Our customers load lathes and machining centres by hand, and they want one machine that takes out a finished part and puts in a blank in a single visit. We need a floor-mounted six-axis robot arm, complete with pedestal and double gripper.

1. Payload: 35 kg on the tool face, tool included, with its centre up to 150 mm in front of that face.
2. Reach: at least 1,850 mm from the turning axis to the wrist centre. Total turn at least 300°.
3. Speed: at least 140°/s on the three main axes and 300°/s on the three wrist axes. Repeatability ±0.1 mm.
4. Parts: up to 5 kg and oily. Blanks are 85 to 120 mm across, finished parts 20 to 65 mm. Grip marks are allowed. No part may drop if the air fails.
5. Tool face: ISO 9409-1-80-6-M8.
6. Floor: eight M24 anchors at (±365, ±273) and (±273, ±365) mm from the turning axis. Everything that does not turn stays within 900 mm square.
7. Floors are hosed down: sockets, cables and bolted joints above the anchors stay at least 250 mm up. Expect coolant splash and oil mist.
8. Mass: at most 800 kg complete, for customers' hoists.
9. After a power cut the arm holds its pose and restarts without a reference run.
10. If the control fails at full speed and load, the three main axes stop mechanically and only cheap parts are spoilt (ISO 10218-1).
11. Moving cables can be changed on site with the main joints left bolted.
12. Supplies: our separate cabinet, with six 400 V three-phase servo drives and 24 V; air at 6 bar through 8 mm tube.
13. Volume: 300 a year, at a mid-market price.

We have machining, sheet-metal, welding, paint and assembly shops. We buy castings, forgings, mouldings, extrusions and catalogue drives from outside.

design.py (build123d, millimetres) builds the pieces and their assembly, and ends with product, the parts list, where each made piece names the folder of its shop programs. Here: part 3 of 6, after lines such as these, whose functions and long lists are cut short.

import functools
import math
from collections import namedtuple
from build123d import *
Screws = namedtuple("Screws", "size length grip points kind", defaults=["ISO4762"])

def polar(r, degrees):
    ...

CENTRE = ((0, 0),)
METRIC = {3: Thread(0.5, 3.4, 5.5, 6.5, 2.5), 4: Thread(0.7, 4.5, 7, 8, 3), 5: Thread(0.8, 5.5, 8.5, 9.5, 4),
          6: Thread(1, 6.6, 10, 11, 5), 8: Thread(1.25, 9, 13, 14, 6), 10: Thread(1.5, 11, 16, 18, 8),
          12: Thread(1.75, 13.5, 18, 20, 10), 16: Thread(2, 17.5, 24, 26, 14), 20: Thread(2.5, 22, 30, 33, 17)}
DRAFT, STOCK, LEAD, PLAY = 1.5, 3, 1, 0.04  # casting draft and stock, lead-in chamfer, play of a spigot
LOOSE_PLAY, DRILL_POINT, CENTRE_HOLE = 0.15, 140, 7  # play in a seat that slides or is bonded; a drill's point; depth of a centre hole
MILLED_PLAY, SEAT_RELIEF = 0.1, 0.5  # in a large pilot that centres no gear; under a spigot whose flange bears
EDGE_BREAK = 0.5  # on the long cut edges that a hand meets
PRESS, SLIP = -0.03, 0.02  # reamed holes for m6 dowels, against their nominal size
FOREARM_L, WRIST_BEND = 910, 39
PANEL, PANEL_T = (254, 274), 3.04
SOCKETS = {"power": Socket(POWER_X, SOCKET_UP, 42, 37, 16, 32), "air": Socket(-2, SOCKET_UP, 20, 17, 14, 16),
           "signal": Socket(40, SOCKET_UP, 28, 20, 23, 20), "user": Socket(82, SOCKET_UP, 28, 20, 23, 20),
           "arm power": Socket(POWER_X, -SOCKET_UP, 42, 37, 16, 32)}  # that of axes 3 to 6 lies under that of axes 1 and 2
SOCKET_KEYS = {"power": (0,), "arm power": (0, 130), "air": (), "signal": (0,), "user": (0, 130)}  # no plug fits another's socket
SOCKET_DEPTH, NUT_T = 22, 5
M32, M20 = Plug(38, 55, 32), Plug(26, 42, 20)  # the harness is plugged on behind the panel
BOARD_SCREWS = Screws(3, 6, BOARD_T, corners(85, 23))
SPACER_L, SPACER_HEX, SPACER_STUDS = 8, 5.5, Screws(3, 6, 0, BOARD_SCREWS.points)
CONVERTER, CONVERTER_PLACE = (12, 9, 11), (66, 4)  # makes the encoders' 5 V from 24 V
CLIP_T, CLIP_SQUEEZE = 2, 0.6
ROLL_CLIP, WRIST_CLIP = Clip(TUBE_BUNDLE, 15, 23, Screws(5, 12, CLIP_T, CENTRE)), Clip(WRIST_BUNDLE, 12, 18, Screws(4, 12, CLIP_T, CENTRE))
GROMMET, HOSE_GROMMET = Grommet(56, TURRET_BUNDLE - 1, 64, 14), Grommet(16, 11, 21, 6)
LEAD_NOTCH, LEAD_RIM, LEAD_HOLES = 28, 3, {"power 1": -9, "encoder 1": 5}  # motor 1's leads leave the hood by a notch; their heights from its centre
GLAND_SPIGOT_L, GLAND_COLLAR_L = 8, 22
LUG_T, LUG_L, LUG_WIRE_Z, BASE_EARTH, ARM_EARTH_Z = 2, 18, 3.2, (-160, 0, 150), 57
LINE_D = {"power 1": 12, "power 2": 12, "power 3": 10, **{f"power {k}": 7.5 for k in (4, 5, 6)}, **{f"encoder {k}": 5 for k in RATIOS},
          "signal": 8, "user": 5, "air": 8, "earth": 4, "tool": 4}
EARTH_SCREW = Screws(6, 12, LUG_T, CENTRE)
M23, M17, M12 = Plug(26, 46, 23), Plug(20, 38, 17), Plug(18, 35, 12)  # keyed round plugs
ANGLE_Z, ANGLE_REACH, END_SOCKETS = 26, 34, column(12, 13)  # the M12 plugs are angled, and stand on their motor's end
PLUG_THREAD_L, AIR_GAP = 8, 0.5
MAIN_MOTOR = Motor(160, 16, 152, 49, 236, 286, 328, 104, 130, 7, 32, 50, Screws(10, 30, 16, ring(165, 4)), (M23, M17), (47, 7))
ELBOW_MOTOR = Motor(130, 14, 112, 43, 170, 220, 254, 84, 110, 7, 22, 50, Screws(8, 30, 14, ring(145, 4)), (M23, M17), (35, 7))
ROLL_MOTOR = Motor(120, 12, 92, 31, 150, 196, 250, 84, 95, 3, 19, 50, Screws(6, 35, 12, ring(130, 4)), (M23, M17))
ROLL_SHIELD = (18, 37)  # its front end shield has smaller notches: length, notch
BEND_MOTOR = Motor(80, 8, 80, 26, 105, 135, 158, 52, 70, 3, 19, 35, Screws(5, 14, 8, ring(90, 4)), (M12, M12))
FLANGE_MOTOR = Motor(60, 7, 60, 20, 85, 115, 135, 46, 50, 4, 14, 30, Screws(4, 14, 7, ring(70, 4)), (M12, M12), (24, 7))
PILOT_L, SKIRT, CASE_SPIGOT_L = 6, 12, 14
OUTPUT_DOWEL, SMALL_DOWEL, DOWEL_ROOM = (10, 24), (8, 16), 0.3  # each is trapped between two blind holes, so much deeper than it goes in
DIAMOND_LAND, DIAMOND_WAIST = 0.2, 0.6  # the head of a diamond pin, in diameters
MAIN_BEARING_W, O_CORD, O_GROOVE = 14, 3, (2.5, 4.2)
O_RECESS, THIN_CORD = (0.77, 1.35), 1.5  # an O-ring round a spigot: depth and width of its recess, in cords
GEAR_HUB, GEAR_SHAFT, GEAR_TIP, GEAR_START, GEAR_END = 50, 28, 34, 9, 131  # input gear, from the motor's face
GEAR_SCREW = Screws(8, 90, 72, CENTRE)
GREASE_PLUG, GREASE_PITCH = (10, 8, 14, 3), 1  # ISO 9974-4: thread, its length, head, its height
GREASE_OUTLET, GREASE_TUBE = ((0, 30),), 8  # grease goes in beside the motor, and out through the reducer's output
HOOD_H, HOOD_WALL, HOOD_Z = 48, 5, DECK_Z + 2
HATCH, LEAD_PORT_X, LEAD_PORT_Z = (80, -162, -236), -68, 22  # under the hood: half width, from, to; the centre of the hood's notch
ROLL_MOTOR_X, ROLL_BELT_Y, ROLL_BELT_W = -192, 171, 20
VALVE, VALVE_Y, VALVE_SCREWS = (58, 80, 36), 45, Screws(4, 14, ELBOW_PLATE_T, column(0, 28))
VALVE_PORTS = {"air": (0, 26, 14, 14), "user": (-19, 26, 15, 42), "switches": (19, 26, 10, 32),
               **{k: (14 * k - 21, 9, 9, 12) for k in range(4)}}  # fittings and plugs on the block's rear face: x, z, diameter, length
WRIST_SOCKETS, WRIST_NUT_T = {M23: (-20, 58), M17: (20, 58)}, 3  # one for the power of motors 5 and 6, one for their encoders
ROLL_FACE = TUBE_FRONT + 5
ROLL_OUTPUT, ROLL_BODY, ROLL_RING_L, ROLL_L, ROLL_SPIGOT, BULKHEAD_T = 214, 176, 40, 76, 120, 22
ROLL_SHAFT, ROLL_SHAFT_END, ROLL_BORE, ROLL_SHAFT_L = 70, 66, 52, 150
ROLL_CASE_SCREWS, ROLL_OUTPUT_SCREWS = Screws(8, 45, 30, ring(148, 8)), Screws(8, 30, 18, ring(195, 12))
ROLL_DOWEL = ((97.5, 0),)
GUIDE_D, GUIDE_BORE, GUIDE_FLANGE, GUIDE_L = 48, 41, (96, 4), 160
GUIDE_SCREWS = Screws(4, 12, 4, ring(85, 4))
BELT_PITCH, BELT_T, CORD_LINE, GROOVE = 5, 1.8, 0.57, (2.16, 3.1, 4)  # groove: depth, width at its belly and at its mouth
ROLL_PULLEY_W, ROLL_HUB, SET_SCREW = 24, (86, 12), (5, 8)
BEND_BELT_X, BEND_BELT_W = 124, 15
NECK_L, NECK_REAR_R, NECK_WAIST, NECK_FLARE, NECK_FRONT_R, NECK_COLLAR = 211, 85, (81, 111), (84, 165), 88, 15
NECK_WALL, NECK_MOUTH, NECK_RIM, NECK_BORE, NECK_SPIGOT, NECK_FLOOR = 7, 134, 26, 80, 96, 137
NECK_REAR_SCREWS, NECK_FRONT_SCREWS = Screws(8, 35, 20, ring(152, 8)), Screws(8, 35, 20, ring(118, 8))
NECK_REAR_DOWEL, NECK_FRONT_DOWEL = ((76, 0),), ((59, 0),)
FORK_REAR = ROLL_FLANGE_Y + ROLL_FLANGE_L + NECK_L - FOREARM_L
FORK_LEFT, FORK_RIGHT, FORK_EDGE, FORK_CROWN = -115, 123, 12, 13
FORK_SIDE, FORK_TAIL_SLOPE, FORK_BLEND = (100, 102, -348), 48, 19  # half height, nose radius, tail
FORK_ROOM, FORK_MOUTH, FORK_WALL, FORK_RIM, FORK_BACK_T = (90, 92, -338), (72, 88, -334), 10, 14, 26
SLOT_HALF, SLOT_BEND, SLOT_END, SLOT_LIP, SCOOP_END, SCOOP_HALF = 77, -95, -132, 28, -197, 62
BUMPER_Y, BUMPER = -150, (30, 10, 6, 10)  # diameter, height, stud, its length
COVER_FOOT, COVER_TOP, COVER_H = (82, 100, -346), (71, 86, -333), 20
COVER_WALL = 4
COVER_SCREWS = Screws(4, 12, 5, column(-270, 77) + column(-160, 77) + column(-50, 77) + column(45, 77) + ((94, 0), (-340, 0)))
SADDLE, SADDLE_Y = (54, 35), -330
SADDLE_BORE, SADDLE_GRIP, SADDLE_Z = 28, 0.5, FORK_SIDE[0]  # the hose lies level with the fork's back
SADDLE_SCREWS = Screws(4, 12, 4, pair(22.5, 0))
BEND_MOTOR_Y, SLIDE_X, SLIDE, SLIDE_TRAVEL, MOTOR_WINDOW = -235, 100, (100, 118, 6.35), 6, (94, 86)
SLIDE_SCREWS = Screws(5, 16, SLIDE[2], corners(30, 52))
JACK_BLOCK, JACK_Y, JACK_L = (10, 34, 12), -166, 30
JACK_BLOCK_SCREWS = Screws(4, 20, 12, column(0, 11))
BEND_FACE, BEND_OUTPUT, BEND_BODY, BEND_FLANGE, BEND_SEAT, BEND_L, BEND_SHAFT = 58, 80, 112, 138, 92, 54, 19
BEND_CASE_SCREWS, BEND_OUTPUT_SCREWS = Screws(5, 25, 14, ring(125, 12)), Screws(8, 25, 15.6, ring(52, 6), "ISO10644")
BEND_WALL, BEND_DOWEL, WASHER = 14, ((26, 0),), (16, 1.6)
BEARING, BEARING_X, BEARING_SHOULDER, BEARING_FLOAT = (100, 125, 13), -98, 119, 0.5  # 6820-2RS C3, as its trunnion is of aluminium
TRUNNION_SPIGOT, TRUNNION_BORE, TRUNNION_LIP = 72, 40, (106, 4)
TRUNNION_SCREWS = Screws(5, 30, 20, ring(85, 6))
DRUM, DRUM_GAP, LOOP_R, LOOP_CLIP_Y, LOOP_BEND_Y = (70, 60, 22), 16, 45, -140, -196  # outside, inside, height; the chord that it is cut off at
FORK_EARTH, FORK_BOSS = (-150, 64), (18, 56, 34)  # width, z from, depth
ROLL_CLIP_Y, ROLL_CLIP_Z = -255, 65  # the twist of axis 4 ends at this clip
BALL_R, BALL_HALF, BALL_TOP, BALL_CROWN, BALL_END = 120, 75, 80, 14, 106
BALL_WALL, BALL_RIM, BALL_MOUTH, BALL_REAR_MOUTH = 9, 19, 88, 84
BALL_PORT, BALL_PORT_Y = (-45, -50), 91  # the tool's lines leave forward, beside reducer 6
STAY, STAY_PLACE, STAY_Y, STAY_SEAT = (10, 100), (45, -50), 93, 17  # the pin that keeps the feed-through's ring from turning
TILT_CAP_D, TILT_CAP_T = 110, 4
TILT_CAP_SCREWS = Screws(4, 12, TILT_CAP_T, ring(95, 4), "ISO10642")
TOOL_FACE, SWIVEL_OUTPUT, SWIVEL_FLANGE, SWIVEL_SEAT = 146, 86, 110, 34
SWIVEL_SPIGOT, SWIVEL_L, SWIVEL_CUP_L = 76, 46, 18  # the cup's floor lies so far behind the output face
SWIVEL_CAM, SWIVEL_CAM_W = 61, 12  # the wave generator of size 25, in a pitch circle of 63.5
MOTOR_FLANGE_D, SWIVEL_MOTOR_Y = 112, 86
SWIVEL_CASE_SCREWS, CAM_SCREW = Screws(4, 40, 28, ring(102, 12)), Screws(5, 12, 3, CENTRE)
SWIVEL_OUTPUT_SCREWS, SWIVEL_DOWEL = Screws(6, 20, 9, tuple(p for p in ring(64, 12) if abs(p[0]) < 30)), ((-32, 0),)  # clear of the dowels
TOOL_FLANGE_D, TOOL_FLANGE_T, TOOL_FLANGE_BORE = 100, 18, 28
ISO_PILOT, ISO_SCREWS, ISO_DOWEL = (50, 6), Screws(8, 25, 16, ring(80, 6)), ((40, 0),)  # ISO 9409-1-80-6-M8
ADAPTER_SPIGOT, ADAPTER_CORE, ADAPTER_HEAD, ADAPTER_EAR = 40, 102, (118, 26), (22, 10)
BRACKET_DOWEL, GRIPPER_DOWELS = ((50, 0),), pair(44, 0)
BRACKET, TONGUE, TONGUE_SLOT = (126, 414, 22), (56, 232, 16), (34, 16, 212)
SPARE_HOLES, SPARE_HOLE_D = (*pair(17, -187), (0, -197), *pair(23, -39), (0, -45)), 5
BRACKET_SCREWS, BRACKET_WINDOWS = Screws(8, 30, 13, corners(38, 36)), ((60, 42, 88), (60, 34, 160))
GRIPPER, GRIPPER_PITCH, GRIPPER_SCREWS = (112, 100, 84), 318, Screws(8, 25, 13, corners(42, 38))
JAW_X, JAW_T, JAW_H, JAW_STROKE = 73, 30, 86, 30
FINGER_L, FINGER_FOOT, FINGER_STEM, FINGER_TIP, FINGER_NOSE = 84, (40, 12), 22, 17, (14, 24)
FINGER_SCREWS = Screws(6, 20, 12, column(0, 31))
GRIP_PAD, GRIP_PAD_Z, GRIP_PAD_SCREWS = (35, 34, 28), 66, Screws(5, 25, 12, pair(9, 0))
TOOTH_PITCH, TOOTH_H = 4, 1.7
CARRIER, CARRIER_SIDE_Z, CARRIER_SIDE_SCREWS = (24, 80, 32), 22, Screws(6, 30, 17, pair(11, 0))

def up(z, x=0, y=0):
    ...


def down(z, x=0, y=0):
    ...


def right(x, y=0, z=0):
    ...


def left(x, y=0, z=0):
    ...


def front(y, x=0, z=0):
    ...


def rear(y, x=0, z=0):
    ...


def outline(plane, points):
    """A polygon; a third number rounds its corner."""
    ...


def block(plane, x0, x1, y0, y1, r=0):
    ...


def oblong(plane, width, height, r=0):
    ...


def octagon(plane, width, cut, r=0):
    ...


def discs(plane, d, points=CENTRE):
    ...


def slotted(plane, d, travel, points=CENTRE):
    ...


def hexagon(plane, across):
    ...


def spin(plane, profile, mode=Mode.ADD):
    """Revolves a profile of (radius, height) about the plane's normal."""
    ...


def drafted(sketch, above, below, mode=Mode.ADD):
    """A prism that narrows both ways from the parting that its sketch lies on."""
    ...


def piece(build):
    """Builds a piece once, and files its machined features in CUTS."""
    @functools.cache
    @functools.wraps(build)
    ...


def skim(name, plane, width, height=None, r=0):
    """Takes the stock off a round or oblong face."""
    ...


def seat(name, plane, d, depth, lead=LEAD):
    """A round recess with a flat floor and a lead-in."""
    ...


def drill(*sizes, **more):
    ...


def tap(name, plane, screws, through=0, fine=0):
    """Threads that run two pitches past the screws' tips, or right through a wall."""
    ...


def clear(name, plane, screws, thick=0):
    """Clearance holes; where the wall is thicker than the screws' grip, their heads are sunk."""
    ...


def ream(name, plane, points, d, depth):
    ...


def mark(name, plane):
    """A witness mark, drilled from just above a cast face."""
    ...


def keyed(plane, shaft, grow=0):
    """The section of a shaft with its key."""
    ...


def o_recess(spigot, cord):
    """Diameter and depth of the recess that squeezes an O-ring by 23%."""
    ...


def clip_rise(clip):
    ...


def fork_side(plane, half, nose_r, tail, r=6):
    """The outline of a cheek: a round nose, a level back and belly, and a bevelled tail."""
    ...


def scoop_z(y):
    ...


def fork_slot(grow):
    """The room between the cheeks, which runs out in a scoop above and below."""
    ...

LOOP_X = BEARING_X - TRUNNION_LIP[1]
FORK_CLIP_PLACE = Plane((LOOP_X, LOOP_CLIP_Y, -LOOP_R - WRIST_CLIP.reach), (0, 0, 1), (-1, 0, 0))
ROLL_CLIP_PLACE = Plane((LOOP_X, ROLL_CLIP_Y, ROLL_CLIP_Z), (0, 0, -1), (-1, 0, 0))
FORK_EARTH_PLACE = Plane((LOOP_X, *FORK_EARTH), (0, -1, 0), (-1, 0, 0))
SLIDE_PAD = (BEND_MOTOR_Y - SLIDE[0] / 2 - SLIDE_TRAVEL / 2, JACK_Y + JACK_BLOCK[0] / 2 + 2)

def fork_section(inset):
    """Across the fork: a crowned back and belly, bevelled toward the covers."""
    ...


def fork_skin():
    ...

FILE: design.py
@functools.cache
def fork_room():
    """The inside of the cheeks and the root, with the prints of its core."""
    with BuildPart() as room:
        extrude(fork_side(right(FORK_LEFT + FORK_RIM), *FORK_ROOM), FORK_RIGHT - FORK_LEFT - 2 * FORK_RIM)
        extrude(fork_section(FORK_WALL + 1), -FORK_REAR, both=True, mode=Mode.INTERSECT)
        extrude(fork_side(right(FORK_LEFT - 30), *FORK_MOUTH), FORK_RIGHT - FORK_LEFT + 60)
        spin(front(0), [(0, FORK_REAR - 45), (NECK_BORE / 2, FORK_REAR - 44), (NECK_BORE / 2, FORK_REAR + FORK_BACK_T), (NECK_FRONT_R - FORK_WALL, FORK_REAR + FORK_BACK_T, 5),
                        (NECK_FRONT_R - FORK_WALL, BEND_MOTOR_Y), (0, BEND_MOTOR_Y)])
        add(fork_slot(FORK_WALL), mode=Mode.SUBTRACT)
        with BuildPart(mode=Mode.SUBTRACT):  # the wall that carries motor 5
            extrude(block(right(SLIDE_X - 14), FORK_ROOM[2] - 5, SLOT_BEND, -FORK_SIDE[0], FORK_SIDE[0]), 12)
            extrude(block(right(SLIDE_X - 3), *SLIDE_PAD, -SLIDE[1] / 2, SLIDE[1] / 2, 8), 3 + STOCK)
            extrude(oblong(right(SLIDE_X - 15, BEND_MOTOR_Y), *MOTOR_WINDOW, 5), 20, mode=Mode.SUBTRACT)
        extrude(discs(right(SLOT_HALF), BEND_FLANGE + 1), BEND_SEAT + STOCK - SLOT_HALF, mode=Mode.SUBTRACT)
        extrude(discs(left(-SLOT_HALF), BEND_FLANGE + 1), -BEARING_X + 2 - SLOT_HALF, mode=Mode.SUBTRACT)
        extrude(discs(right(FORK_LEFT), BEND_BODY - 2 * STOCK), FORK_RIGHT - FORK_LEFT)
        extrude(oblong(up(SADDLE_Z, 0, SADDLE_Y), SADDLE[0] + 3, 14), NECK_FRONT_R - FORK_WALL - 5 - SADDLE_Z, mode=Mode.SUBTRACT)
        for y, way in ((LOOP_CLIP_Y, -1), (ROLL_CLIP_Y, 1), (FORK_EARTH[0], 1)):  # bosses for the two clips and the earth lug
            extrude(oblong(right(LOOP_X, y, way * (FORK_BOSS[1] + 20)), FORK_BOSS[0], 40, 6), FORK_BOSS[2], mode=Mode.SUBTRACT)
    return room.part


def bumper_place(way):
    return Plane((0, BUMPER_Y, way * scoop_z(BUMPER_Y)), (1, 0, 0), (0, 1, way))


@piece
def make_fork():
    middle = (FORK_SIDE[1] + FORK_SIDE[2]) / 2
    with BuildPart() as fork:
        add(fork_skin())
        add(fork_room(), mode=Mode.SUBTRACT)
        for side, plane in (("Right", right(FORK_RIGHT)), ("Left", left(FORK_LEFT))):
            skim(f"{side} face", plane.shift_origin((plane.origin.X, middle, 0)), FORK_SIDE[1] - FORK_SIDE[2] + 4, 2 * FORK_SIDE[0])
            tap(f"{side} threads", plane, COVER_SCREWS)
        seat("Flange seat 5", right(BEND_SEAT + STOCK), BEND_FLANGE + 3, STOCK, 0)
        seat("Reducer pilot 5", right(BEND_SEAT), BEND_BODY + MILLED_PLAY, BEND_SEAT - SLOT_HALF + 1)
        tap("Reducer threads 5", right(BEND_SEAT), BEND_CASE_SCREWS)
        skim("Slide face", right(SLIDE_X, sum(SLIDE_PAD) / 2), SLIDE_PAD[1] - SLIDE_PAD[0] + 2, SLIDE[1] + 2, 10)
        tap("Slide threads", right(SLIDE_X, BEND_MOTOR_Y), SLIDE_SCREWS, 14)
        tap("Jack threads", right(SLIDE_X, JACK_Y), JACK_BLOCK_SCREWS)
        seat("Bearing face", left(BEARING_X - 2), BEND_FLANGE + 3, 2, 0)
        seat("Bearing seat", left(BEARING_X), BEARING[1] + LOOSE_PLAY, BEARING[2] + BEARING_FLOAT)
        seat("Trunnion passage", left(BEARING_X + BEARING[2] + BEARING_FLOAT), BEARING_SHOULDER, -BEARING_X - BEARING[2] - SLOT_HALF + 1, 0)
        skim("Neck face", rear(FORK_REAR), 2 * NECK_FRONT_R + 4)
        seat("Neck pilot", rear(FORK_REAR), NECK_SPIGOT, 5)
        tap("Neck threads", rear(FORK_REAR), NECK_FRONT_SCREWS)
        ream("Neck dowel", rear(FORK_REAR), NECK_FRONT_DOWEL, SMALL_DOWEL[0] + PRESS, SMALL_DOWEL[1] / 2 + DOWEL_ROOM)
        tap("Clip thread", FORK_CLIP_PLACE, WRIST_CLIP.screw)
        tap("Roll clip thread", ROLL_CLIP_PLACE, ROLL_CLIP.screw)
        tap("Earth thread", FORK_EARTH_PLACE, EARTH_SCREW)
        mark("Mark 5", front(FORK_SIDE[1], -SLOT_HALF - 9))
        tap("Saddle threads", up(SADDLE_Z, 0, SADDLE_Y), SADDLE_SCREWS)
        for side, way in (("Upper", 1), ("Lower", -1)):
            tap(f"{side} bumper thread", bumper_place(way), Screws(*BUMPER[2:], 0, CENTRE))
    return fork.part


@functools.cache
def fork_cover_casting():
    shrunk = lambda side, by: (side[0] - by, side[1] - by, side[2] + by)
    with BuildPart() as cover:
        loft([fork_side(up(-2), *COVER_FOOT, 12), fork_side(up(COVER_SCREWS.grip), *shrunk(COVER_FOOT, 0.3), 12), fork_side(up(COVER_H), *COVER_TOP, 12)], ruled=True)
        loft([fork_side(up(-2), *shrunk(FORK_MOUTH, 1), 8), fork_side(up(COVER_H - COVER_WALL), *shrunk(COVER_TOP, 5), 8)], ruled=True, mode=Mode.SUBTRACT)
    return cover.part

@piece
def make_fork_cover():
    with BuildPart() as cover:
        add(fork_cover_casting())
        skim("Joint face", down(0, (COVER_FOOT[1] + COVER_FOOT[2]) / 2), COVER_FOOT[1] - COVER_FOOT[2] + 4, 2 * COVER_FOOT[0] + 4)
        clear("Screw holes", up(COVER_H), COVER_SCREWS, COVER_H)
    return cover.part


def slide_slots():
    return slotted(Plane.XY, METRIC[SLIDE_SCREWS.size].clearance, SLIDE_TRAVEL, SLIDE_SCREWS.points)


@piece
def make_motor_slide():
    """Carries motor 5; its slots set the belt's tension."""
    length, width, thick = SLIDE
    with BuildPart() as slide:
        extrude(oblong(Plane.XY, length, width, 6), thick)
        extrude(slide_slots(), thick, mode=Mode.SUBTRACT)
        seat("Motor pilot", down(0), BEND_MOTOR.pilot + PLAY, thick + 0.5, 0.5)
        tap("Motor threads", down(0), BEND_MOTOR.screws, thick)
    return slide.part


JACK_Z = 5  # the lock nut turns clear of the slide's pad


@piece
def make_jack_block():
    length, width, height = JACK_BLOCK
    with BuildPart() as jack:
        extrude(oblong(Plane.XY, length, width, 1), height)
        clear("Screw holes", up(height), JACK_BLOCK_SCREWS)
        tap("Jack thread", right(length / 2, 0, JACK_Z), Screws(4, length, 0, CENTRE), length)
    return jack.part


# Wrist
TRUNNION_L = -BEARING_X - BALL_HALF
TRUNNION_OUTSIDE = [(TRUNNION_SPIGOT / 2 - PLAY / 2 - LEAD, -5), (TRUNNION_SPIGOT / 2 - PLAY / 2, LEAD - 5), (TRUNNION_SPIGOT / 2 - PLAY / 2, 0), (BEARING[0] / 2 - LEAD, 0), (BEARING[0] / 2 + 0.01, LEAD),  # k6
                    (BEARING[0] / 2 + 0.01, TRUNNION_L), (TRUNNION_LIP[0] / 2, TRUNNION_L), (TRUNNION_LIP[0] / 2, TRUNNION_L + TRUNNION_LIP[1])]


TRUNNION_TOP = TRUNNION_L + TRUNNION_LIP[1]
TRUNNION_DRUM = [(DRUM[0] / 2 - LEAD, TRUNNION_TOP + DRUM[2]), (DRUM[0] / 2, TRUNNION_TOP + DRUM[2] - LEAD), (DRUM[0] / 2, TRUNNION_TOP)]
TRUNNION_MOUTH = [(DRUM[1] / 2 + LEAD, TRUNNION_TOP + DRUM[2]), (DRUM[1] / 2, TRUNNION_TOP + DRUM[2] - LEAD), (DRUM[1] / 2, TRUNNION_TOP),
                  (TRUNNION_BORE / 2 + 3, TRUNNION_TOP), (TRUNNION_BORE / 2, TRUNNION_TOP - 3)]
TRUNNION_CLIP_PLACE = up(TRUNNION_TOP, *polar(LOOP_R - WRIST_CLIP.reach, 90 - WRIST_BEND)).rotated((0, 0, 90 - WRIST_BEND))


def drum_gap():
    return block(up(TRUNNION_TOP), -DRUM[0] / 2 - 10, DRUM[0] / 2 + 10, DRUM_GAP, DRUM[0] / 2 + 10, 10)


@piece
def make_trunnion():
    """The hollow stub that the tilt housing turns on in the left cheek; the leads come in through the gap in its drum."""
    r = TRUNNION_BORE / 2
    with BuildPart() as trunnion:
        spin(Plane.XY, [*TRUNNION_OUTSIDE, *TRUNNION_DRUM[::-1], *TRUNNION_MOUTH, (r, -3), (r + 2, -5)])
        extrude(drum_gap(), DRUM[2], mode=Mode.SUBTRACT)
        clear("Screw holes", up(TRUNNION_TOP), TRUNNION_SCREWS, TRUNNION_TOP)
        tap("Clip thread", TRUNNION_CLIP_PLACE, WRIST_CLIP.screw)
    return trunnion.part


def ball(inset):
    """A ball with a crowned top and bottom."""
    top = BALL_TOP - inset
    with BuildPart() as shape:
        Sphere(BALL_R - inset, rotation=(0, 90, 0))
        with BuildSketch(Plane.YZ):
            with BuildLine():
                ThreePointArc((-BALL_R, top - BALL_CROWN), (0, top), (BALL_R, top - BALL_CROWN))
                Polyline((BALL_R, top - BALL_CROWN), (BALL_R + 5, 0), (-BALL_R - 5, 0), (-BALL_R, top - BALL_CROWN))
            make_face()
            mirror(about=Plane.XZ)
        extrude(amount=BALL_R, both=True, mode=Mode.INTERSECT)
    return shape.part


@functools.cache
def tilt_skin():
    with BuildPart() as skin:
        add(ball(0))
        drafted(block(Plane.XY, -BALL_HALF - STOCK - 1, BALL_HALF + STOCK + 1, -BALL_END - STOCK - 1, BALL_END + STOCK + 1), BALL_R, BALL_R, Mode.INTERSECT)
    return skin.part


@functools.cache
def tilt_room():
    """The room of motor 6, with the prints of its core."""
    with BuildPart() as room:
        add(ball(BALL_WALL))
        extrude(block(Plane.XY, BALL_RIM - BALL_HALF, BEND_FACE - BEND_WALL - STOCK, BALL_RIM - BALL_END, BALL_END - BALL_RIM), BALL_R, both=True, mode=Mode.INTERSECT)
        for plane, d, reach in ((front(0), BALL_MOUTH, BALL_END), (rear(0), BALL_REAR_MOUTH + 2 * STOCK, BALL_END), (left(0), TRUNNION_SPIGOT, BALL_HALF)):
            spin(plane, [(0, reach / 2), (d / 2 - STOCK, reach / 2), (d / 2 - STOCK, reach + 30), (0, reach + 31)])
    return room.part


@piece
def make_tilt_housing():
    with BuildPart() as housing:
        add(tilt_skin())
        add(tilt_room(), mode=Mode.SUBTRACT)
        for name, plane in (("Right", right(BALL_HALF)), ("Left", left(-BALL_HALF)), ("Front", front(BALL_END)), ("Rear", rear(-BALL_END))):
            skim(f"{name} face", plane, 2 * math.sqrt(BALL_R ** 2 - plane.origin.length ** 2) + 4)
        seat("Reducer recess", right(BALL_HALF), BEND_BODY + 4, BALL_HALF - BEND_FACE - 4)
        seat("Output pilot", right(BEND_FACE + 4), BEND_OUTPUT + PLAY, 4)
        clear("Output holes", right(BEND_FACE), BEND_OUTPUT_SCREWS._replace(grip=BEND_WALL + STOCK))
        ream("Output dowel", right(BEND_FACE), BEND_DOWEL, SMALL_DOWEL[0] + PRESS, SMALL_DOWEL[1] / 2 + DOWEL_ROOM)
        seat("Trunnion pilot", left(-BALL_HALF), TRUNNION_SPIGOT, BALL_RIM + 1)
        seat("Screw floor", left(BEND_FACE - BEND_WALL - STOCK), TRUNNION_SPIGOT - 2, STOCK, 0)
        tap("Trunnion threads", left(-BALL_HALF), TRUNNION_SCREWS)
        seat("Motor pilot", front(BALL_END), BALL_MOUTH, BALL_END - SWIVEL_MOTOR_Y + SEAT_RELIEF)
        tap("Reducer threads", front(BALL_END), SWIVEL_CASE_SCREWS)
        seat("Cap recess", rear(-BALL_END), TILT_CAP_D, TILT_CAP_T, 0)
        tap("Cap threads", rear(TILT_CAP_T - BALL_END), TILT_CAP_SCREWS)
        drill("Hose port", front(BALL_END, *BALL_PORT), CENTRE, HOSE_GROMMET.d, BALL_RIM + 9, counterbore=(HOSE_GROMMET.rim + 2, BALL_END - BALL_PORT_Y))
        seat("Stay face", front(BALL_END, *STAY_PLACE), 2 * STAY[0], BALL_END - STAY_Y, 0)
        ream("Stay hole", front(STAY_Y, *STAY_PLACE), CENTRE, STAY[0] + PRESS, STAY_SEAT + 2)
        mark("Mark 5", front(math.sqrt(BALL_R ** 2 - (BALL_HALF - 7) ** 2), 7 - BALL_HALF).offset(0.2))
    return housing.part


TILT_CAP_OUTSIDE = [(TILT_CAP_D / 2 - 0.7, 0), (TILT_CAP_D / 2 - 0.2, 0.5), (TILT_CAP_D / 2 - 0.2, TILT_CAP_T)]


@piece
def make_tilt_cap():
    with BuildPart() as cap:
        spin(Plane.XY, [(0, 0), *TILT_CAP_OUTSIDE, (0, TILT_CAP_T)])
        clear("Screw holes", up(TILT_CAP_T), TILT_CAP_SCREWS)
    return cap.part


MOTOR_FLANGE_T, MOTOR_FLANGE_BACK = TOOL_FACE - SWIVEL_SEAT - BALL_END, SWIVEL_MOTOR_Y - BALL_END
MOTOR_FLANGE_OUTSIDE = [(BALL_MOUTH / 2 - PLAY / 2 - LEAD, MOTOR_FLANGE_BACK), (BALL_MOUTH / 2 - PLAY / 2, MOTOR_FLANGE_BACK + LEAD), (BALL_MOUTH / 2 - PLAY / 2, 0),
                        (MOTOR_FLANGE_D / 2, 0), (MOTOR_FLANGE_D / 2, MOTOR_FLANGE_T)]


def sealed_pilot(spigot, face, way):
    """From a face inward: the recess of an O-ring, a lead-in, and the pilot."""
    (recess, depth), r = o_recess(spigot, THIN_CORD), (spigot + PLAY) / 2
    return [(recess / 2, face), (recess / 2, face + way * depth), (r + 0.3, face + way * depth), (r, face + way * (depth + 0.3)), (r, TOOL_FACE - SWIVEL_L - 1 - BALL_END)]


REDUCER_6_PILOT, MOTOR_6_PILOT = sealed_pilot(SWIVEL_SPIGOT, MOTOR_FLANGE_T, -1), sealed_pilot(FLANGE_MOTOR.pilot, MOTOR_FLANGE_BACK, 1)


@piece
def make_motor_flange():
    with BuildPart() as flange:
        spin(Plane.XY, MOTOR_FLANGE_OUTSIDE + REDUCER_6_PILOT + MOTOR_6_PILOT[::-1])
        clear("Reducer holes", down(0), SWIVEL_CASE_SCREWS._replace(grip=MOTOR_FLANGE_T))
        tap("Motor threads", down(MOTOR_FLANGE_BACK), FLANGE_MOTOR.screws)
        mark("Mark 6", right(MOTOR_FLANGE_D / 2, 0, MOTOR_FLANGE_T / 2))
    return flange.part


TOOL_FLANGE_OUTSIDE = [(TOOL_FLANGE_D / 2 - LEAD, TOOL_FLANGE_T), (TOOL_FLANGE_D / 2, TOOL_FLANGE_T - LEAD), (TOOL_FLANGE_D / 2, -3)]
TOOL_FLANGE_RECESS = [(SWIVEL_OUTPUT / 2 + PLAY / 2 + 0.5, -3), (SWIVEL_OUTPUT / 2 + PLAY / 2, -2.5), (SWIVEL_OUTPUT / 2 + PLAY / 2, 0), (TOOL_FLANGE_BORE / 2, 0)]
TOOL_FLANGE_PILOT = [(ISO_PILOT[0] / 2 + 0.5, TOOL_FLANGE_T), (ISO_PILOT[0] / 2, TOOL_FLANGE_T - 0.5), (ISO_PILOT[0] / 2, TOOL_FLANGE_T - ISO_PILOT[1]), (TOOL_FLANGE_BORE / 2, TOOL_FLANGE_T - ISO_PILOT[1])]


@piece
def make_tool_flange():
    """ISO 9409-1-80-6-M8."""
    face = up(TOOL_FLANGE_T)
    with BuildPart() as flange:
        spin(Plane.XY, TOOL_FLANGE_OUTSIDE + TOOL_FLANGE_RECESS + TOOL_FLANGE_PILOT[::-1])
        clear("Reducer holes", face, SWIVEL_OUTPUT_SCREWS, TOOL_FLANGE_T)
        tap("Tool threads", face, ISO_SCREWS)
        ream("Dowel", face, ISO_DOWEL, SMALL_DOWEL[0] + SLIP / 2, SMALL_DOWEL[1] / 2 + 2)  # H7
        ream("Reducer dowel", down(0), SWIVEL_DOWEL, SMALL_DOWEL[0] + PRESS, SMALL_DOWEL[1] / 2 + DOWEL_ROOM)
        mark("Mark 6", right(TOOL_FLANGE_D / 2, 0, 2))
    return flange.part


# Double gripper
def bracket_outline():
    """Lies with its tongue toward -y."""
    (width, length, _), (tongue, reach, cut) = BRACKET, TONGUE
    half = [(width / 2, length / 2, 4), (width / 2, -length / 2, 4), (tongue / 2, -length / 2, 7), (tongue / 2, cut - reach), (tongue / 2 - cut, -reach)]
    return outline(Plane.XY, half + [(-p[0], *p[1:]) for p in half[::-1]])


def bracket_windows():
    return [oblong(up(0, 0, way * y), w, h, 7) for w, h, y in (*BRACKET_WINDOWS, TONGUE_SLOT) for way in (-1, 1) if way * y < BRACKET[1] / 2]


@piece
def make_gripper_bracket():
    thick = BRACKET[2]
    with BuildPart() as bracket:
        extrude(bracket_outline(), thick)
        extrude(bracket_windows(), thick, mode=Mode.SUBTRACT)
        chamfer(bracket.edges().filter_by(Plane.XY), EDGE_BREAK)
        seat("Adapter pilot", down(0), ADAPTER_SPIGOT, thick + 0.5, 0.5)
        clear("Adapter holes", up(thick), BRACKET_SCREWS, thick)
        drill("Spare holes", up(thick), SPARE_HOLES, SPARE_HOLE_D, thick + 0.1)
        ream("Adapter dowel", down(0), BRACKET_DOWEL, SMALL_DOWEL[0] + PRESS, SMALL_DOWEL[1] / 2 + DOWEL_ROOM)
        for side, way in (("Near", 1), ("Far", -1)):
            ream(f"{side} gripper dowels", up(thick, 0, way * GRIPPER_PITCH / 2), GRIPPER_DOWELS, SMALL_DOWEL[0] + PRESS, SMALL_DOWEL[1] / 2 + DOWEL_ROOM)
            clear(f"{side} gripper holes", down(0, 0, way * GRIPPER_PITCH / 2), GRIPPER_SCREWS, thick)
    return bracket.part


def finger_outline(plane):
    foot, foot_t = FINGER_FOOT
    half = [(foot, 0), (foot, foot_t, 1), (FINGER_STEM, foot_t, 3.5), (FINGER_STEM, CARRIER[2]), (FINGER_TIP, GRIP_PAD_Z - GRIP_PAD[2] / 2), (FINGER_TIP, FINGER_L, 2)]
    return outline(plane, half + [(-p[0], *p[1:]) for p in half[::-1]])


@piece
def make_finger():
    """Stands on z = 0 and grips toward -x."""
    with BuildPart() as finger:
        extrude(finger_outline(right(0)), JAW_T / 2, both=True)
        extrude(outline(Plane.XZ, [(JAW_T / 2, FINGER_L - FINGER_NOSE[0]), (JAW_T / 2, FINGER_L), (JAW_T / 2 - FINGER_NOSE[0], FINGER_L)]), FINGER_STEM, both=True, mode=Mode.SUBTRACT)
        clear("Foot holes", down(0), FINGER_SCREWS)
        clear("Pad holes", right(JAW_T / 2, 0, GRIP_PAD_Z), GRIP_PAD_SCREWS, JAW_T)
        tap("Carrier threads", right(JAW_T / 2, 0, CARRIER_SIDE_Z), CARRIER_SIDE_SCREWS)
    return finger.part


def tooth_gaps(span):
    count = int(span // TOOTH_PITCH) - 1
    return [TOOTH_PITCH * (k - (count - 1) / 2) for k in range(count)]


@piece
def make_grip_pad():
    """Grips toward -z. Two pads bite through oil with a friction of 0.4: at 633 N each they hold 507 N, and a part of 5 kg pulls 165 N in the hardest stop."""
    thick, width, height = GRIP_PAD
    with BuildPart() as pad:
        extrude(oblong(Plane.XY, width, height, 2), -thick)
        for plane, span in ((Plane.XZ, width), (Plane.YZ, height)):  # crossed grooves leave pointed teeth
            extrude([outline(plane, [(at - TOOTH_H, -thick), (at + TOOTH_H, -thick), (at, TOOTH_H - thick)]) for at in tooth_gaps(span)], width, both=True, mode=Mode.SUBTRACT)
        tap("Threads", Plane.XY, GRIP_PAD_SCREWS)
    return pad.part


@piece
def make_finger_carrier():
    """Sets a finger of the near gripper in from its jaw."""
    thick, width, height = CARRIER
    with BuildPart() as carrier:
        extrude(block(Plane.XY, -JAW_T / 2, thick - JAW_T / 2, -width / 2, width / 2, 1), height)
        clear("Jaw holes", up(height), FINGER_SCREWS, height)
        clear("Finger holes", right(thick - JAW_T / 2, 0, CARRIER_SIDE_Z), CARRIER_SIDE_SCREWS, thick)
    return carrier.part


# Bought: fasteners, seals and fittings
@piece
def make_screw(kind, size, length):
    thread = METRIC[size]
    r, tip = size / 2, min(0.6, 0.12 * size)
    head, top, key = {"ISO4762": ([(r, 0), (thread.head / 2, 0), (thread.head / 2, 0.9 * size), (thread.head / 2 - 0.1 * size, size)], size, thread.key),
                      "ISO7380": ([(r, 0), (0.95 * size, 0), (0.95 * size, 0.1 * size), (0.75 * size, 0.36 * size), (0.38 * size, 0.55 * size)], 0.55 * size, thread.key - 1),
                      "ISO10644": ([(r, 0), (WASHER[0] / 2, 0), (WASHER[0] / 2, WASHER[1]), (thread.head / 2, WASHER[1]), (thread.head / 2, WASHER[1] + size)], WASHER[1] + size, thread.key),
                      "ISO10642": ([(r, -0.62 * size), (1.12 * size, 0)], 0, thread.key - 0.5),
                      "ISO4026": ([(r, 0)], 0, size / 2), "ISO4017": ([(r, 0)], 0, 0)}[kind]
    with BuildPart() as screw:
        spin(Plane.XY, [(0, -length), (r - tip, -length), (r, tip - length), *head, (0, top)])
        if key:
            extrude(hexagon(up(top), key), -0.5 * size, mode=Mode.SUBTRACT)
        else:
            extrude(hexagon(Plane.XY, thread.head), 0.7 * size)
    return screw.part


@piece
def make_nut(size, across, height):
    with BuildPart() as nut:
        extrude(hexagon(Plane.XY, across), height)
        extrude(discs(Plane.XY, size), height, mode=Mode.SUBTRACT)
    return nut.part


@piece
def make_dowel(d, length):
    with BuildPart() as dowel:
        spin(Plane.XY, [(0, 0), (0.4 * d, 0), (d / 2, 0.1 * d), (d / 2, length - 0.1 * d), (0.4 * d, length), (0, length)])
    return dowel.part


@piece
def make_diamond_pin(d, length):
    """The shank is m6 and the head f7. The head bears on two lands only, and gives 0.1 each way along x, toward the joint's pilot or round dowel."""
    r, head, land, waist = d / 2, (d - SLIP) / 2, DIAMOND_LAND * d / 2, DIAMOND_WAIST * d / 2
    with BuildPart() as pin:
        spin(Plane.XY, [(0, 0), (0.4 * d, 0), (head, 0.1 * d), (head, length / 2), (r, length / 2), (r, length - 0.1 * d), (0.4 * d, length), (0, length)])
        for way in (1, -1):
            extrude(outline(Plane.XY, [(way * land, r), (way * waist, 0), (way * land, -r), (way * d, -r), (way * d, r)]), length / 2, mode=Mode.SUBTRACT)
    return pin.part


@piece
def make_ring(bore, outside, width):
    """A bearing's race, a washer or a sleeve."""
    with BuildPart() as race:
        spin(Plane.XY, [(bore / 2, 0), (outside / 2, 0), (outside / 2, width), (bore / 2, width)])
    return race.part


@piece
def make_bearing_ring(outer):
    """The rings of a sealed ball bearing; the inner one carries the balls."""
    bore, outside, width = BEARING
    middle = (bore + outside) / 4
    with BuildPart() as race:
        way, fit = (1, outside / 2) if outer else (-1, bore / 2)
        land = middle + 1.5 * way
        spin(Plane.XY, [(land, 0), (fit - way * LEAD, 0), (fit, LEAD), (fit, width - LEAD), (fit - way * LEAD, width), (land, width)])
        with Locations((0, 0, width / 2)):
            Torus(middle, 3.6 if outer else 3.55, mode=Mode.SUBTRACT if outer else Mode.ADD)
    return race.part


@piece
def make_o_ring(bore, cord=O_CORD):
    with BuildPart() as seal:
        Torus((bore + cord) / 2, cord / 2)
    return seal.part


@piece
def make_shaft_seal(motor):
    """Sits in the motor's spigot, with its lip toward the grease."""
    r, outside, width = motor.shaft / 2, motor.seal[0] / 2, motor.seal[1]
    with BuildPart() as seal:
        spin(down(motor.spigot), [(outside, 0), (outside, width), (r + 0.5, width), (r + 0.5, 4), (r - 0.2, 2), (r + 0.5, 1), (r + 2, 1), (r + 2, width - 2), (outside - 1.5, width - 2), (outside - 1.5, 0)])
    return seal.part


@piece
def make_grease_plug():
    thread, length, head, height = GREASE_PLUG
    with BuildPart() as plug:
        spin(Plane.XY, [(0, -length), (thread / 2, -length), (thread / 2, 0), (head / 2, 0), (head / 2, height), (0, height)])
        extrude(hexagon(up(height), 5), -5, mode=Mode.SUBTRACT)
    return plug.part


@piece
def make_grease_fitting():
    thread, length, head, _ = GREASE_PLUG
    with BuildPart() as fitting:
        spin(Plane.XY, [(3, -length), (thread / 2, -length), (thread / 2, 0), (head / 2, 0), (head / 2, 18), (3, 18)])
        extrude(hexagon(Plane.XY, head + 1), 6)
        extrude(discs(Plane.XY, 6), 6, mode=Mode.SUBTRACT)
    return fitting.part


@piece
def make_buffer(pin):
    bore = pin.d / 2 - 0.3
    with BuildPart() as buffer:
        spin(Plane.XY, [(bore, 0), (pin.buffer / 2, 0, 2), (pin.buffer / 2, pin.buffer_l, 2), (bore, pin.buffer_l)])
    return buffer.part


@piece
def make_bumper():
    d, height, stud, length = BUMPER
    with BuildPart() as bumper:
        spin(Plane.XY, [(0, -length), (stud / 2, -length), (stud / 2, 0), (d / 2, 0), (d / 2, height, 2), (0, height)])
    return bumper.part


@piece
def make_grommet(sizes):
    r, bore, rim, length = sizes.d / 2, sizes.bore / 2, sizes.rim / 2, sizes.length
    with BuildPart() as grommet:
        spin(Plane.XY, [(bore, -length), (r - 1, -length), (r + 0.4, 3 - length), (r + 0.4, 0), (rim, 0), (rim, 4, 2), (bore, 4, 2)])
    return grommet.part


def arch(plane, width, foot):
    """Round about the origin, and open toward -x as far as its foot."""
    with BuildSketch(plane) as sketch:
        Circle(width / 2)
        Rectangle(foot, width, align=(Align.MAX, Align.CENTER))
        with Locations((-foot, 0)):
            Rectangle(width, width, align=(Align.MAX, Align.CENTER), mode=Mode.SUBTRACT)
    return sketch.sketch


@piece
def make_lead_grommet():
    """Slides into the hood's notch, with a lip on each side of the wall, and stands on the deck."""
    inside = HOOD_WALL + 2
    with BuildPart() as grommet:
        extrude(arch(Plane.XY, LEAD_NOTCH + 0.8, LEAD_PORT_Z), -inside)
        for z in (0, -inside - LEAD_RIM):
            extrude(arch(up(z), LEAD_NOTCH + 2 * LEAD_RIM, LEAD_PORT_Z), LEAD_RIM)
        for name, height in LEAD_HOLES.items():
            extrude(discs(up(LEAD_RIM, height), LINE_D[name] - CLIP_SQUEEZE / 2), -inside - 2 * LEAD_RIM, mode=Mode.SUBTRACT)
    return grommet.part


@piece
def make_gland(sizes):
    r, bore, rim, collar, thick = sizes.d / 2 - 0.2, sizes.bore / 2, sizes.rim / 2, sizes.collar / 2, sizes.screws.grip
    with BuildPart() as gland:
        spin(Plane.XY, [(bore + 2, -GLAND_SPIGOT_L), (r - LEAD, -GLAND_SPIGOT_L), (r, LEAD - GLAND_SPIGOT_L), (r, 0), (rim, 0), (rim, thick), (collar, thick),
                        (collar, thick + GLAND_COLLAR_L, 2), (bore, thick + GLAND_COLLAR_L, 2), (bore, 0)])
        clear("Holes", up(thick), sizes.screws)
    return gland.part


@piece
def make_spacer():
    with BuildPart() as spacer:
        extrude(hexagon(Plane.XY, SPACER_HEX), SPACER_L)
        extrude(discs(Plane.XY, SPACER_STUDS.size), -SPACER_STUDS.length)
        tap("Thread", up(SPACER_L), BOARD_SCREWS._replace(points=CENTRE))
    return spacer.part


@piece
def make_converter():
    width, length, height = CONVERTER
    with BuildPart() as converter:
        extrude(oblong(Plane.XY, width, length), height)
    return converter.part


@piece
def make_earth_lug():
    with BuildPart() as lug:
        extrude(discs(Plane.XY, 12), LUG_T)
        extrude(block(Plane.XY, 0, LUG_L, -2, 2), LUG_T / 2)
        extrude(discs(right(LUG_L / 2, 0, LUG_WIRE_Z), 6), LUG_L / 2)
        clear("Hole", up(LUG_T), EARTH_SCREW)
    return lug.part


@piece
def make_clip(sizes):
    """Its cushion is a little smaller than what it grips."""
    middle, half = front(0, sizes.reach, clip_rise(sizes)), sizes.width / 2
    with BuildPart() as clip:
        extrude(block(Plane.XY, -0.4 * sizes.width, sizes.reach, -half, half), CLIP_T)
        extrude(discs(middle, sizes.bore + 2 * CLIP_T), half, both=True)
        extrude(discs(middle, sizes.bore - CLIP_SQUEEZE), half, both=True, mode=Mode.SUBTRACT)
        clear("Hole", up(CLIP_T), sizes.screw)
    return clip.part


@piece
def make_saddle():
    """Takes the user's hose along the forearm."""
    (width, length), thick = SADDLE, SADDLE_SCREWS.grip
    side = Plane((0, 0, SADDLE_BORE / 2 - SADDLE_GRIP), (0, 0, 1), (0, 1, 0))
    with BuildPart() as saddle:
        extrude(oblong(Plane.XY, width, length), thick)
        extrude(arch(side, SADDLE_BORE + 2 * thick, side.origin.Z), length / 2, both=True)
        extrude(arch(side, SADDLE_BORE, side.origin.Z), length / 2, both=True, mode=Mode.SUBTRACT)
        clear("Screw holes", up(thick), SADDLE_SCREWS)
    return saddle.part


@piece
def make_socket(name):
    socket = SOCKETS[name]
    r, nose, stub = socket.d / 2, socket.nose / 2, socket.thread / 2
    with BuildPart() as body:
        spin(Plane.XY, [(0, -PANEL_T - SOCKET_DEPTH), (stub, -PANEL_T - SOCKET_DEPTH), (stub, 0), (r, 0), (r, 4), (nose, 4), (nose, socket.proud), (0, socket.proud)])
        if socket.thread < M32.thread:
            extrude(hexagon(Plane.XY, socket.d - 1), socket.proud / 2 + 1)
        extrude(discs(up(5), socket.nose - 4), socket.proud, mode=Mode.SUBTRACT)
        for degrees in SOCKET_KEYS[name]:
            extrude(block(up(5).rotated((0, 0, degrees)), -1, 1, nose - 3.5, nose - 1), socket.proud - 6)
    return body.part


@piece
def make_plug(plug):
    with BuildPart() as body:
        spin(Plane.XY, [(plug.thread / 2, 0), (plug.d / 2, 0), (plug.d / 2, 0.4 * plug.length), (plug.d / 2 - 1.5, 0.45 * plug.length), (plug.d / 2 - 1.5, 0.8 * plug.length),
                        (plug.d / 3, plug.length), (0, plug.length), (0, PLUG_THREAD_L + 1), (plug.thread / 2, PLUG_THREAD_L + 1)])
        if plug == M12:
            extrude(discs(left(0, 0, ANGLE_Z), plug.d - 4), ANGLE_REACH)
    return body.part


WRIST_STUB = PANEL_T + WRIST_NUT_T + PLUG_THREAD_L


@piece
def make_wrist_socket(plug):
    with BuildPart() as body:
        spin(Plane.XY, [(0, -WRIST_STUB), (plug.thread / 2, -WRIST_STUB), (plug.thread / 2, 0), (plug.d / 2, 0), (plug.d / 2, 0.6 * plug.length), (plug.d / 3, plug.length), (0, plug.length)])
        extrude(hexagon(Plane.XY, plug.d + 1), 4)
    return body.part


def valve_port(name):
    """Where a line enters its fitting or plug."""
    x, z, _, length = VALVE_PORTS[name]
    return rear(-VALVE[1] / 2 - length, x, z)


@piece
def make_valves():
    """With its push-in fittings and its two plugs."""
    width, length, height = VALVE
    with BuildPart() as valves:
        extrude(oblong(Plane.XY, width, length, 2), height)
        for name, (_, _, d, proud) in VALVE_PORTS.items():
            extrude(discs(valve_port(name), d), -proud)
        tap("Threads", down(0), VALVE_SCREWS)
    return valves.part


# Bought: servo motors, each with stator, rotor, holding brake and absolute encoder
def motor_section(plane, motor):
    h, n = motor.body / 2, motor.notch
    quarter = [(h, n - 4), (h - 4, n), (n, n), (n, h - 4), (n - 4, h)]
    return outline(plane, [p for x, y in ((1, 1), (-1, 1), (-1, -1), (1, -1)) for p in [(x * u, y * v) for u, v in quarter][::x * y]])


def rotor_profile(motor, gap=0):
    """Shaft, magnets, brake disc and encoder stub."""
    r, core, stub, disc = motor.shaft / 2 + gap, 0.7 * motor.notch + gap, motor.shaft / 3 + gap, -(motor.stator + motor.brake) / 2
    return [(0, motor.shaft_l), (r, motor.shaft_l), (r, gap - 2 * motor.plate), (core, gap - 2 * motor.plate), (core, motor.plate - motor.stator - gap), (stub, motor.plate - motor.stator - gap),
            (stub, disc + 3 + gap), (core, disc + 3 + gap), (core, disc - 3 - gap), (stub, disc - 3 - gap), (stub, -motor.brake - 10 - gap), (0, -motor.brake - 10 - gap)]


def motor_sockets(motor):
    """Where the power plug and the encoder plug screw on."""
    if motor.plugs[0] == M12:
        return [down(-motor.length, x, y) for x, y in END_SOCKETS]
    return [up(-motor.stator - 12, 16, -motor.body / 2 - 15), up(-motor.brake - 10, -16, -motor.body / 2 - 15)]


def add_socket(plane, plug, foot_y):
    extrude(discs(plane, plug.thread), PLUG_THREAD_L)
    if plug != M12:
        extrude(block(plane, -plug.d / 2, plug.d / 2, -plug.d / 2, -plane.origin.Y - foot_y + 1, 4), -plug.d)


@piece
def make_stator(motor):
    with BuildPart() as stator:
        extrude(octagon(Plane.XY, motor.flange, motor.flange / 12), -motor.plate)
        extrude(motor_section(up(-motor.plate), motor), motor.plate - motor.stator)
        if motor == ROLL_MOTOR:
            extrude(motor_section(up(-motor.plate), motor._replace(notch=ROLL_SHIELD[1])), -ROLL_SHIELD[0])
        spin(Plane.XY, [(0, 0), (motor.pilot / 2, 0), (motor.pilot / 2, motor.spigot - 0.5), (motor.pilot / 2 - 0.5, motor.spigot), (0, motor.spigot)])
        if motor.seal:
            extrude(discs(up(motor.spigot), motor.seal[0]), -motor.seal[1], mode=Mode.SUBTRACT)
        spin(Plane.XY, rotor_profile(motor, 0.05), Mode.SUBTRACT)
        extrude(discs(up(-2 * motor.plate), 1.4 * motor.notch + 2 * AIR_GAP), 3 * motor.plate - motor.stator, mode=Mode.SUBTRACT)
        extrude(discs(Plane.XY, METRIC[motor.screws.size].clearance, motor.screws.points), -motor.plate, mode=Mode.SUBTRACT)
    return stator.part


@piece
def make_rotor(motor):
    with BuildPart() as rotor:
        spin(Plane.XY, rotor_profile(motor))
        extrude(keyed(up(motor.shaft_l), motor.shaft), -0.5 * motor.shaft_l)
        if motor in END_SCREWS:
            tap("End thread", up(motor.shaft_l), END_SCREWS[motor])
    return rotor.part


END_SCREWS = {MAIN_MOTOR: GEAR_SCREW, ELBOW_MOTOR: GEAR_SCREW, FLANGE_MOTOR: CAM_SCREW}


@piece
def make_brake(motor):
    with BuildPart() as brake:
        extrude(motor_section(up(-motor.stator), motor), motor.stator - motor.brake)
        spin(Plane.XY, rotor_profile(motor, 0.2), Mode.SUBTRACT)
        if motor.plugs[0] != M12:
            add_socket(motor_sockets(motor)[0], motor.plugs[0], motor.body / 2)
    return brake.part


@piece
def make_encoder(motor):
    with BuildPart() as encoder:
        extrude(octagon(up(-motor.brake), motor.cap, motor.cap / (3.8 if motor == ROLL_MOTOR else 12), 3), motor.brake - motor.length)
        chamfer(encoder.edges().group_by(Axis.Z)[0], 1)
        spin(Plane.XY, rotor_profile(motor, AIR_GAP), Mode.SUBTRACT)
        for plane, plug in list(zip(motor_sockets(motor), motor.plugs))[motor.plugs[0] != M12:]:
            add_socket(plane, plug, motor.cap / 2)
    return encoder.part


# Bought: cycloidal reducers
def main_bearings(unit):
    """Two angular contact bearings: bore, outside, width, place."""
    return [(unit.output - 16, unit.output + 8, MAIN_BEARING_W, z) for z in (-SKIRT - 4 - MAIN_BEARING_W, MAIN_BEARING_W - unit.length)]


def race_groove(race, play):
    bore, outside, width, z = race
    spin(up(z), [(bore / 2 - play, -play), (outside / 2 + play, -play), (outside / 2 + play, width + play), (bore / 2 - play, width + play)], Mode.SUBTRACT)


def o_ring_z(unit):
    return -unit.seat - CASE_SPIGOT_L / 2


@piece
def make_cycloid_case(unit):
    bore, r, top, end = unit.output / 2 + 0.2, unit.body / 2, unit.case_screws.grip - unit.seat, -unit.seat - CASE_SPIGOT_L
    with BuildPart() as case:
        spin(Plane.XY, [(bore, 2 - SKIRT), (r, 2 - SKIRT), (r, top), (unit.flange / 2, top), (unit.flange / 2, -unit.seat), (r, -unit.seat),
                        (r, end + LEAD), (r - LEAD, end), (r - 8, end), (r - 8, 4 - unit.length), (bore, 4 - unit.length)])
        for groove in [*main_bearings(unit), (unit.body - 2 * O_GROOVE[0], unit.body + 1, O_GROOVE[1], o_ring_z(unit) - O_GROOVE[1] / 2)]:
            race_groove(groove, 0)
        clear("Holes", up(top), unit.case_screws)
    return case.part

@piece
def make_cycloid_output(unit):
    r, hub_end, gear_end = unit.output / 2, unit.motor.shaft_l + 8 - unit.back, GEAR_END + 3 - unit.back
    with BuildPart() as output:
        spin(Plane.XY, [(0, 0), (r - LEAD, 0), (r, -LEAD), (r, -unit.length), (GEAR_HUB / 2 + 2, -unit.length), (GEAR_HUB / 2 + 2, hub_end),
                        (GEAR_TIP / 2 + 0.5, hub_end), (GEAR_TIP / 2 + 0.5, gear_end - 26), (r / 2, gear_end - 26), (r / 2, gear_end), (0, gear_end)])  # with the room of its spur gears
        tap("Grease outlet", Plane.XY, Screws(*GREASE_PLUG[:2], 0, GREASE_OUTLET), -gear_end, GREASE_PITCH)
        for race in main_bearings(unit):
            race_groove(race, 0.05)
        tap("Threads", Plane.XY, unit.output_screws)
        ream("Dowel", Plane.XY, unit.dowel, OUTPUT_DOWEL[0] + SLIP, OUTPUT_DOWEL[1] / 2 + DOWEL_ROOM)
    return output.part


@piece
def make_input_gear(unit):
    """Drawn from its motor's face."""
    shaft, hub_end = unit.motor.shaft_l, unit.motor.shaft_l + 5
    with BuildPart() as gear:
        spin(Plane.XY, [(0, GEAR_START), (GEAR_HUB / 2, GEAR_START), (GEAR_HUB / 2, hub_end - 3), (GEAR_HUB / 2 - 1.5, hub_end), (GEAR_SHAFT / 2, hub_end),
                        (GEAR_SHAFT / 2, GEAR_END - 20), (GEAR_TIP / 2, GEAR_END - 20), (GEAR_TIP / 2, GEAR_END), (0, GEAR_END)])
        extrude(keyed(Plane.XY, unit.motor.shaft, PLAY), shaft, mode=Mode.SUBTRACT)
        clear("Hole", up(GEAR_END), GEAR_SCREW, GEAR_END - shaft)
    return gear.part


# Bought: strain wave reducers; the flexspline is drawn with the output
ROLL_RACE, BEND_RACE, SWIVEL_RACE = (166, 186, 10, -34), (72, 92, 8, -18), (76, 94, 10, -25)  # crossed rollers: bore, outside, width, place
ROLL_CAM, BEND_CAM = 98, 74


@piece
def make_roll_case():
    bore, r, cup = ROLL_SHAFT / 2 + 0.05, ROLL_BODY / 2 - 0.2, ROLL_CAM / 2 + 3
    with BuildPart() as case:
        spin(Plane.XY, [(cup, -7), (r, -7), (r, -ROLL_L), (ROLL_SPIGOT / 2, -ROLL_L), (ROLL_SPIGOT / 2, -ROLL_L - 7), (ROLL_SPIGOT / 2 - LEAD, -ROLL_L - 8),
                        (bore, -ROLL_L - 8), (bore, 12 - ROLL_L), (cup, 12 - ROLL_L)])
        race_groove(ROLL_RACE, 0)
        clear("Holes", up(-7), ROLL_CASE_SCREWS, ROLL_L - 7)
    return case.part


@piece
def make_roll_output():
    r, cup = ROLL_OUTPUT / 2, ROLL_CAM / 2 + 0.5
    with BuildPart() as output:
        spin(Plane.XY, [(GUIDE_D / 2 + 0.1, 0), (r - LEAD, 0), (r, -LEAD), (r, -ROLL_RING_L), (ROLL_BODY / 2, -ROLL_RING_L), (ROLL_BODY / 2, -6), (cup + 2, -6),
                        (cup + 2, 14 - ROLL_L), (cup, 14 - ROLL_L), (cup, -14), (GUIDE_D / 2 + 0.1, -14)])
        race_groove(ROLL_RACE, 0.05)
        extrude(discs(Plane.XY, 15, ROLL_CASE_SCREWS.points), -6, mode=Mode.SUBTRACT)
        tap("Threads", Plane.XY, ROLL_OUTPUT_SCREWS)
        tap("Tube threads", Plane.XY, GUIDE_SCREWS)
        ream("Dowel", Plane.XY, ROLL_DOWEL, SMALL_DOWEL[0] + SLIP, SMALL_DOWEL[1] / 2 + DOWEL_ROOM)
    return output.part


@piece
def make_roll_input():
    shoulder, r = ROLL_BELT_Y + ROLL_PULLEY_W / 2 - ROLL_FACE, ROLL_SHAFT / 2
    with BuildPart() as shaft:
        spin(Plane.XY, [(ROLL_BORE / 2, -15), (r, -15), (r, 32 - ROLL_L), (ROLL_CAM / 2, 32 - ROLL_L), (ROLL_CAM / 2, 12.1 - ROLL_L), (r, 12.1 - ROLL_L), (r, shoulder),
                        (ROLL_SHAFT_END / 2, shoulder), (ROLL_SHAFT_END / 2, LEAD - ROLL_SHAFT_L), (ROLL_SHAFT_END / 2 - LEAD, -ROLL_SHAFT_L), (ROLL_BORE / 2, -ROLL_SHAFT_L)])
        extrude(keyed(up(shoulder), ROLL_SHAFT_END), -ROLL_PULLEY_W)
        extrude(discs(Plane.XY, ROLL_BORE), -ROLL_SHAFT_L, mode=Mode.SUBTRACT)
    return shaft.part


BEND_SEAT_Z, BEND_PULLEY_Z = BEND_FACE - BEND_SEAT, BEND_FACE - BEND_BELT_X


@piece
def make_bend_case():
    bore, r, back = BEND_OUTPUT / 2 + 0.2, BEND_BODY / 2, BEND_SEAT_Z - BEND_CASE_SCREWS.grip
    with BuildPart() as case:
        spin(Plane.XY, [(bore, -6), (r - LEAD, -6), (r, -6 - LEAD), (r, BEND_SEAT_Z), (BEND_FLANGE / 2, BEND_SEAT_Z), (BEND_FLANGE / 2, back), (r - 6, back), (r - 6, -BEND_L),
                        (BEND_SHAFT / 2 + 0.05, -BEND_L), (BEND_SHAFT / 2 + 0.05, back + 1), (bore, back + 1)])
        race_groove(BEND_RACE, 0)
        clear("Holes", down(back), BEND_CASE_SCREWS)
    return case.part


@piece
def make_bend_output():
    r = BEND_OUTPUT / 2
    with BuildPart() as output:
        spin(Plane.XY, [(0, 0), (r - LEAD, 0), (r, -LEAD), (r, 8 - BEND_L), (BEND_CAM / 2 + 0.5, 8 - BEND_L), (BEND_CAM / 2 + 0.5, -22), (0, -22)])
        race_groove(BEND_RACE, 0.05)
        tap("Threads", Plane.XY, BEND_OUTPUT_SCREWS)
        ream("Dowel", Plane.XY, BEND_DOWEL, SMALL_DOWEL[0] + SLIP, SMALL_DOWEL[1] / 2 + DOWEL_ROOM)
    return output.part


@piece
def make_bend_input():
    r, end = BEND_SHAFT / 2, BEND_FACE - SLIDE_X - BEND_MOTOR.shaft_l
    with BuildPart() as shaft:
        spin(Plane.XY, [(0, -22.1), (r, -22.1), (r, 22 - BEND_L), (BEND_CAM / 2, 22 - BEND_L), (BEND_CAM / 2, 7.1 - BEND_L), (r, 7.1 - BEND_L), (r, end), (0, end)])
        extrude(keyed(up(end), BEND_SHAFT), BEND_MOTOR.shaft_l / 2)
    return shaft.part


@piece
def make_swivel_case():
    bore, cup, top = SWIVEL_OUTPUT / 2 + 0.2, SWIVEL_CAM / 2 + 2, SWIVEL_CASE_SCREWS.grip - MOTOR_FLANGE_T - SWIVEL_SEAT
    with BuildPart() as case:
        spin(Plane.XY, [(bore, top), (SWIVEL_FLANGE / 2, top), (SWIVEL_FLANGE / 2, -SWIVEL_SEAT), (SWIVEL_SPIGOT / 2, -SWIVEL_SEAT),
                        (SWIVEL_SPIGOT / 2, 0.5 - SWIVEL_L), (SWIVEL_SPIGOT / 2 - 0.5, -SWIVEL_L), (cup, -SWIVEL_L), (cup, -29), (bore, -29)])
        race_groove(SWIVEL_RACE, 0)
        extrude(discs(up(top), METRIC[SWIVEL_CASE_SCREWS.size].clearance, SWIVEL_CASE_SCREWS.points), -SWIVEL_SEAT - top, mode=Mode.SUBTRACT)
    return case.part


@piece
def make_swivel_output():
    r, cup = SWIVEL_OUTPUT / 2, SWIVEL_CAM / 2 + 0.5
    with BuildPart() as output:
        spin(Plane.XY, [(0, 0), (r - 0.5, 0), (r, -0.5), (r, -28), (cup + 1, -28), (cup + 1, 1 - SWIVEL_L), (cup, 1 - SWIVEL_L), (cup, -SWIVEL_CUP_L), (0, -SWIVEL_CUP_L)])
        race_groove(SWIVEL_RACE, 0.05)
        tap("Threads", Plane.XY, SWIVEL_OUTPUT_SCREWS)
        ream("Dowel", Plane.XY, SWIVEL_DOWEL, SMALL_DOWEL[0] + SLIP, SMALL_DOWEL[1] / 2 + DOWEL_ROOM)
    return output.part


@piece
def make_swivel_cam():
    """The wave generator of axis 6, drawn from its motor's face."""
    start, end = TOOL_FACE - SWIVEL_L + 1 - SWIVEL_MOTOR_Y, FLANGE_MOTOR.shaft_l
    with BuildPart() as cam:
        spin(Plane.XY, [(0, start), (SWIVEL_CAM / 2, start), (SWIVEL_CAM / 2, start + SWIVEL_CAM_W), (12, start + SWIVEL_CAM_W), (12, end + CAM_SCREW.grip), (0, end + CAM_SCREW.grip)])
        extrude(keyed(Plane.XY, FLANGE_MOTOR.shaft, PLAY), end, mode=Mode.SUBTRACT)
        clear("Hole", up(end + CAM_SCREW.grip), CAM_SCREW)
    return cam.part


# Bought: pulleys and belts
def pulley_r(teeth):
    return teeth * BELT_PITCH / (2 * math.pi) - CORD_LINE


def grooves(teeth):
    """HTD 5M: a round bottom, and flanks that open outward."""
    r, (depth, belly, mouth) = pulley_r(teeth), GROOVE
    with BuildSketch() as groove:
        with BuildLine():
            bottom = ThreePointArc((r - 0.4 * depth, -belly / 2), (r - depth, 0), (r - 0.4 * depth, belly / 2))
            Polyline(bottom @ 1, (r + 0.2, mouth / 2), (r + 0.2, -mouth / 2), bottom @ 0)
        make_face()
    with BuildSketch() as sketch:
        with PolarLocations(0, teeth, 180 / teeth):
            add(groove.sketch)
    return sketch.sketch


@piece
def make_pulley(teeth, belt_w, shaft, flanges, hub=None):
    """At least one of each belt's two pulleys has an open side, so that the belt slides on slack."""
    r, half = pulley_r(teeth), belt_w / 2 + (2 if hub else 1)
    with BuildPart() as pulley:
        extrude(discs(Plane.XY, 2 * r), half, both=True)
        extrude(grooves(teeth), half, both=True, mode=Mode.SUBTRACT)
        for side in flanges:
            extrude(discs(up(side * half), 2 * r + 6), side * 1.5)
        if hub:
            extrude(discs(down(-half), hub[0]), hub[1])
            extrude(discs(up(half), ROLL_SHAFT + 1), 1.5, mode=Mode.SUBTRACT)
        extrude(keyed(Plane.XY, shaft, PLAY), 2 * belt_w, both=True, mode=Mode.SUBTRACT)
        extrude(discs(front(0, 0, set_screw_z(hub)), SET_SCREW[0]), r + 1, mode=Mode.SUBTRACT)
    return pulley.part


def set_screw_z(hub):
    return -(ROLL_PULLEY_W + hub[1]) / 2 if hub else 0
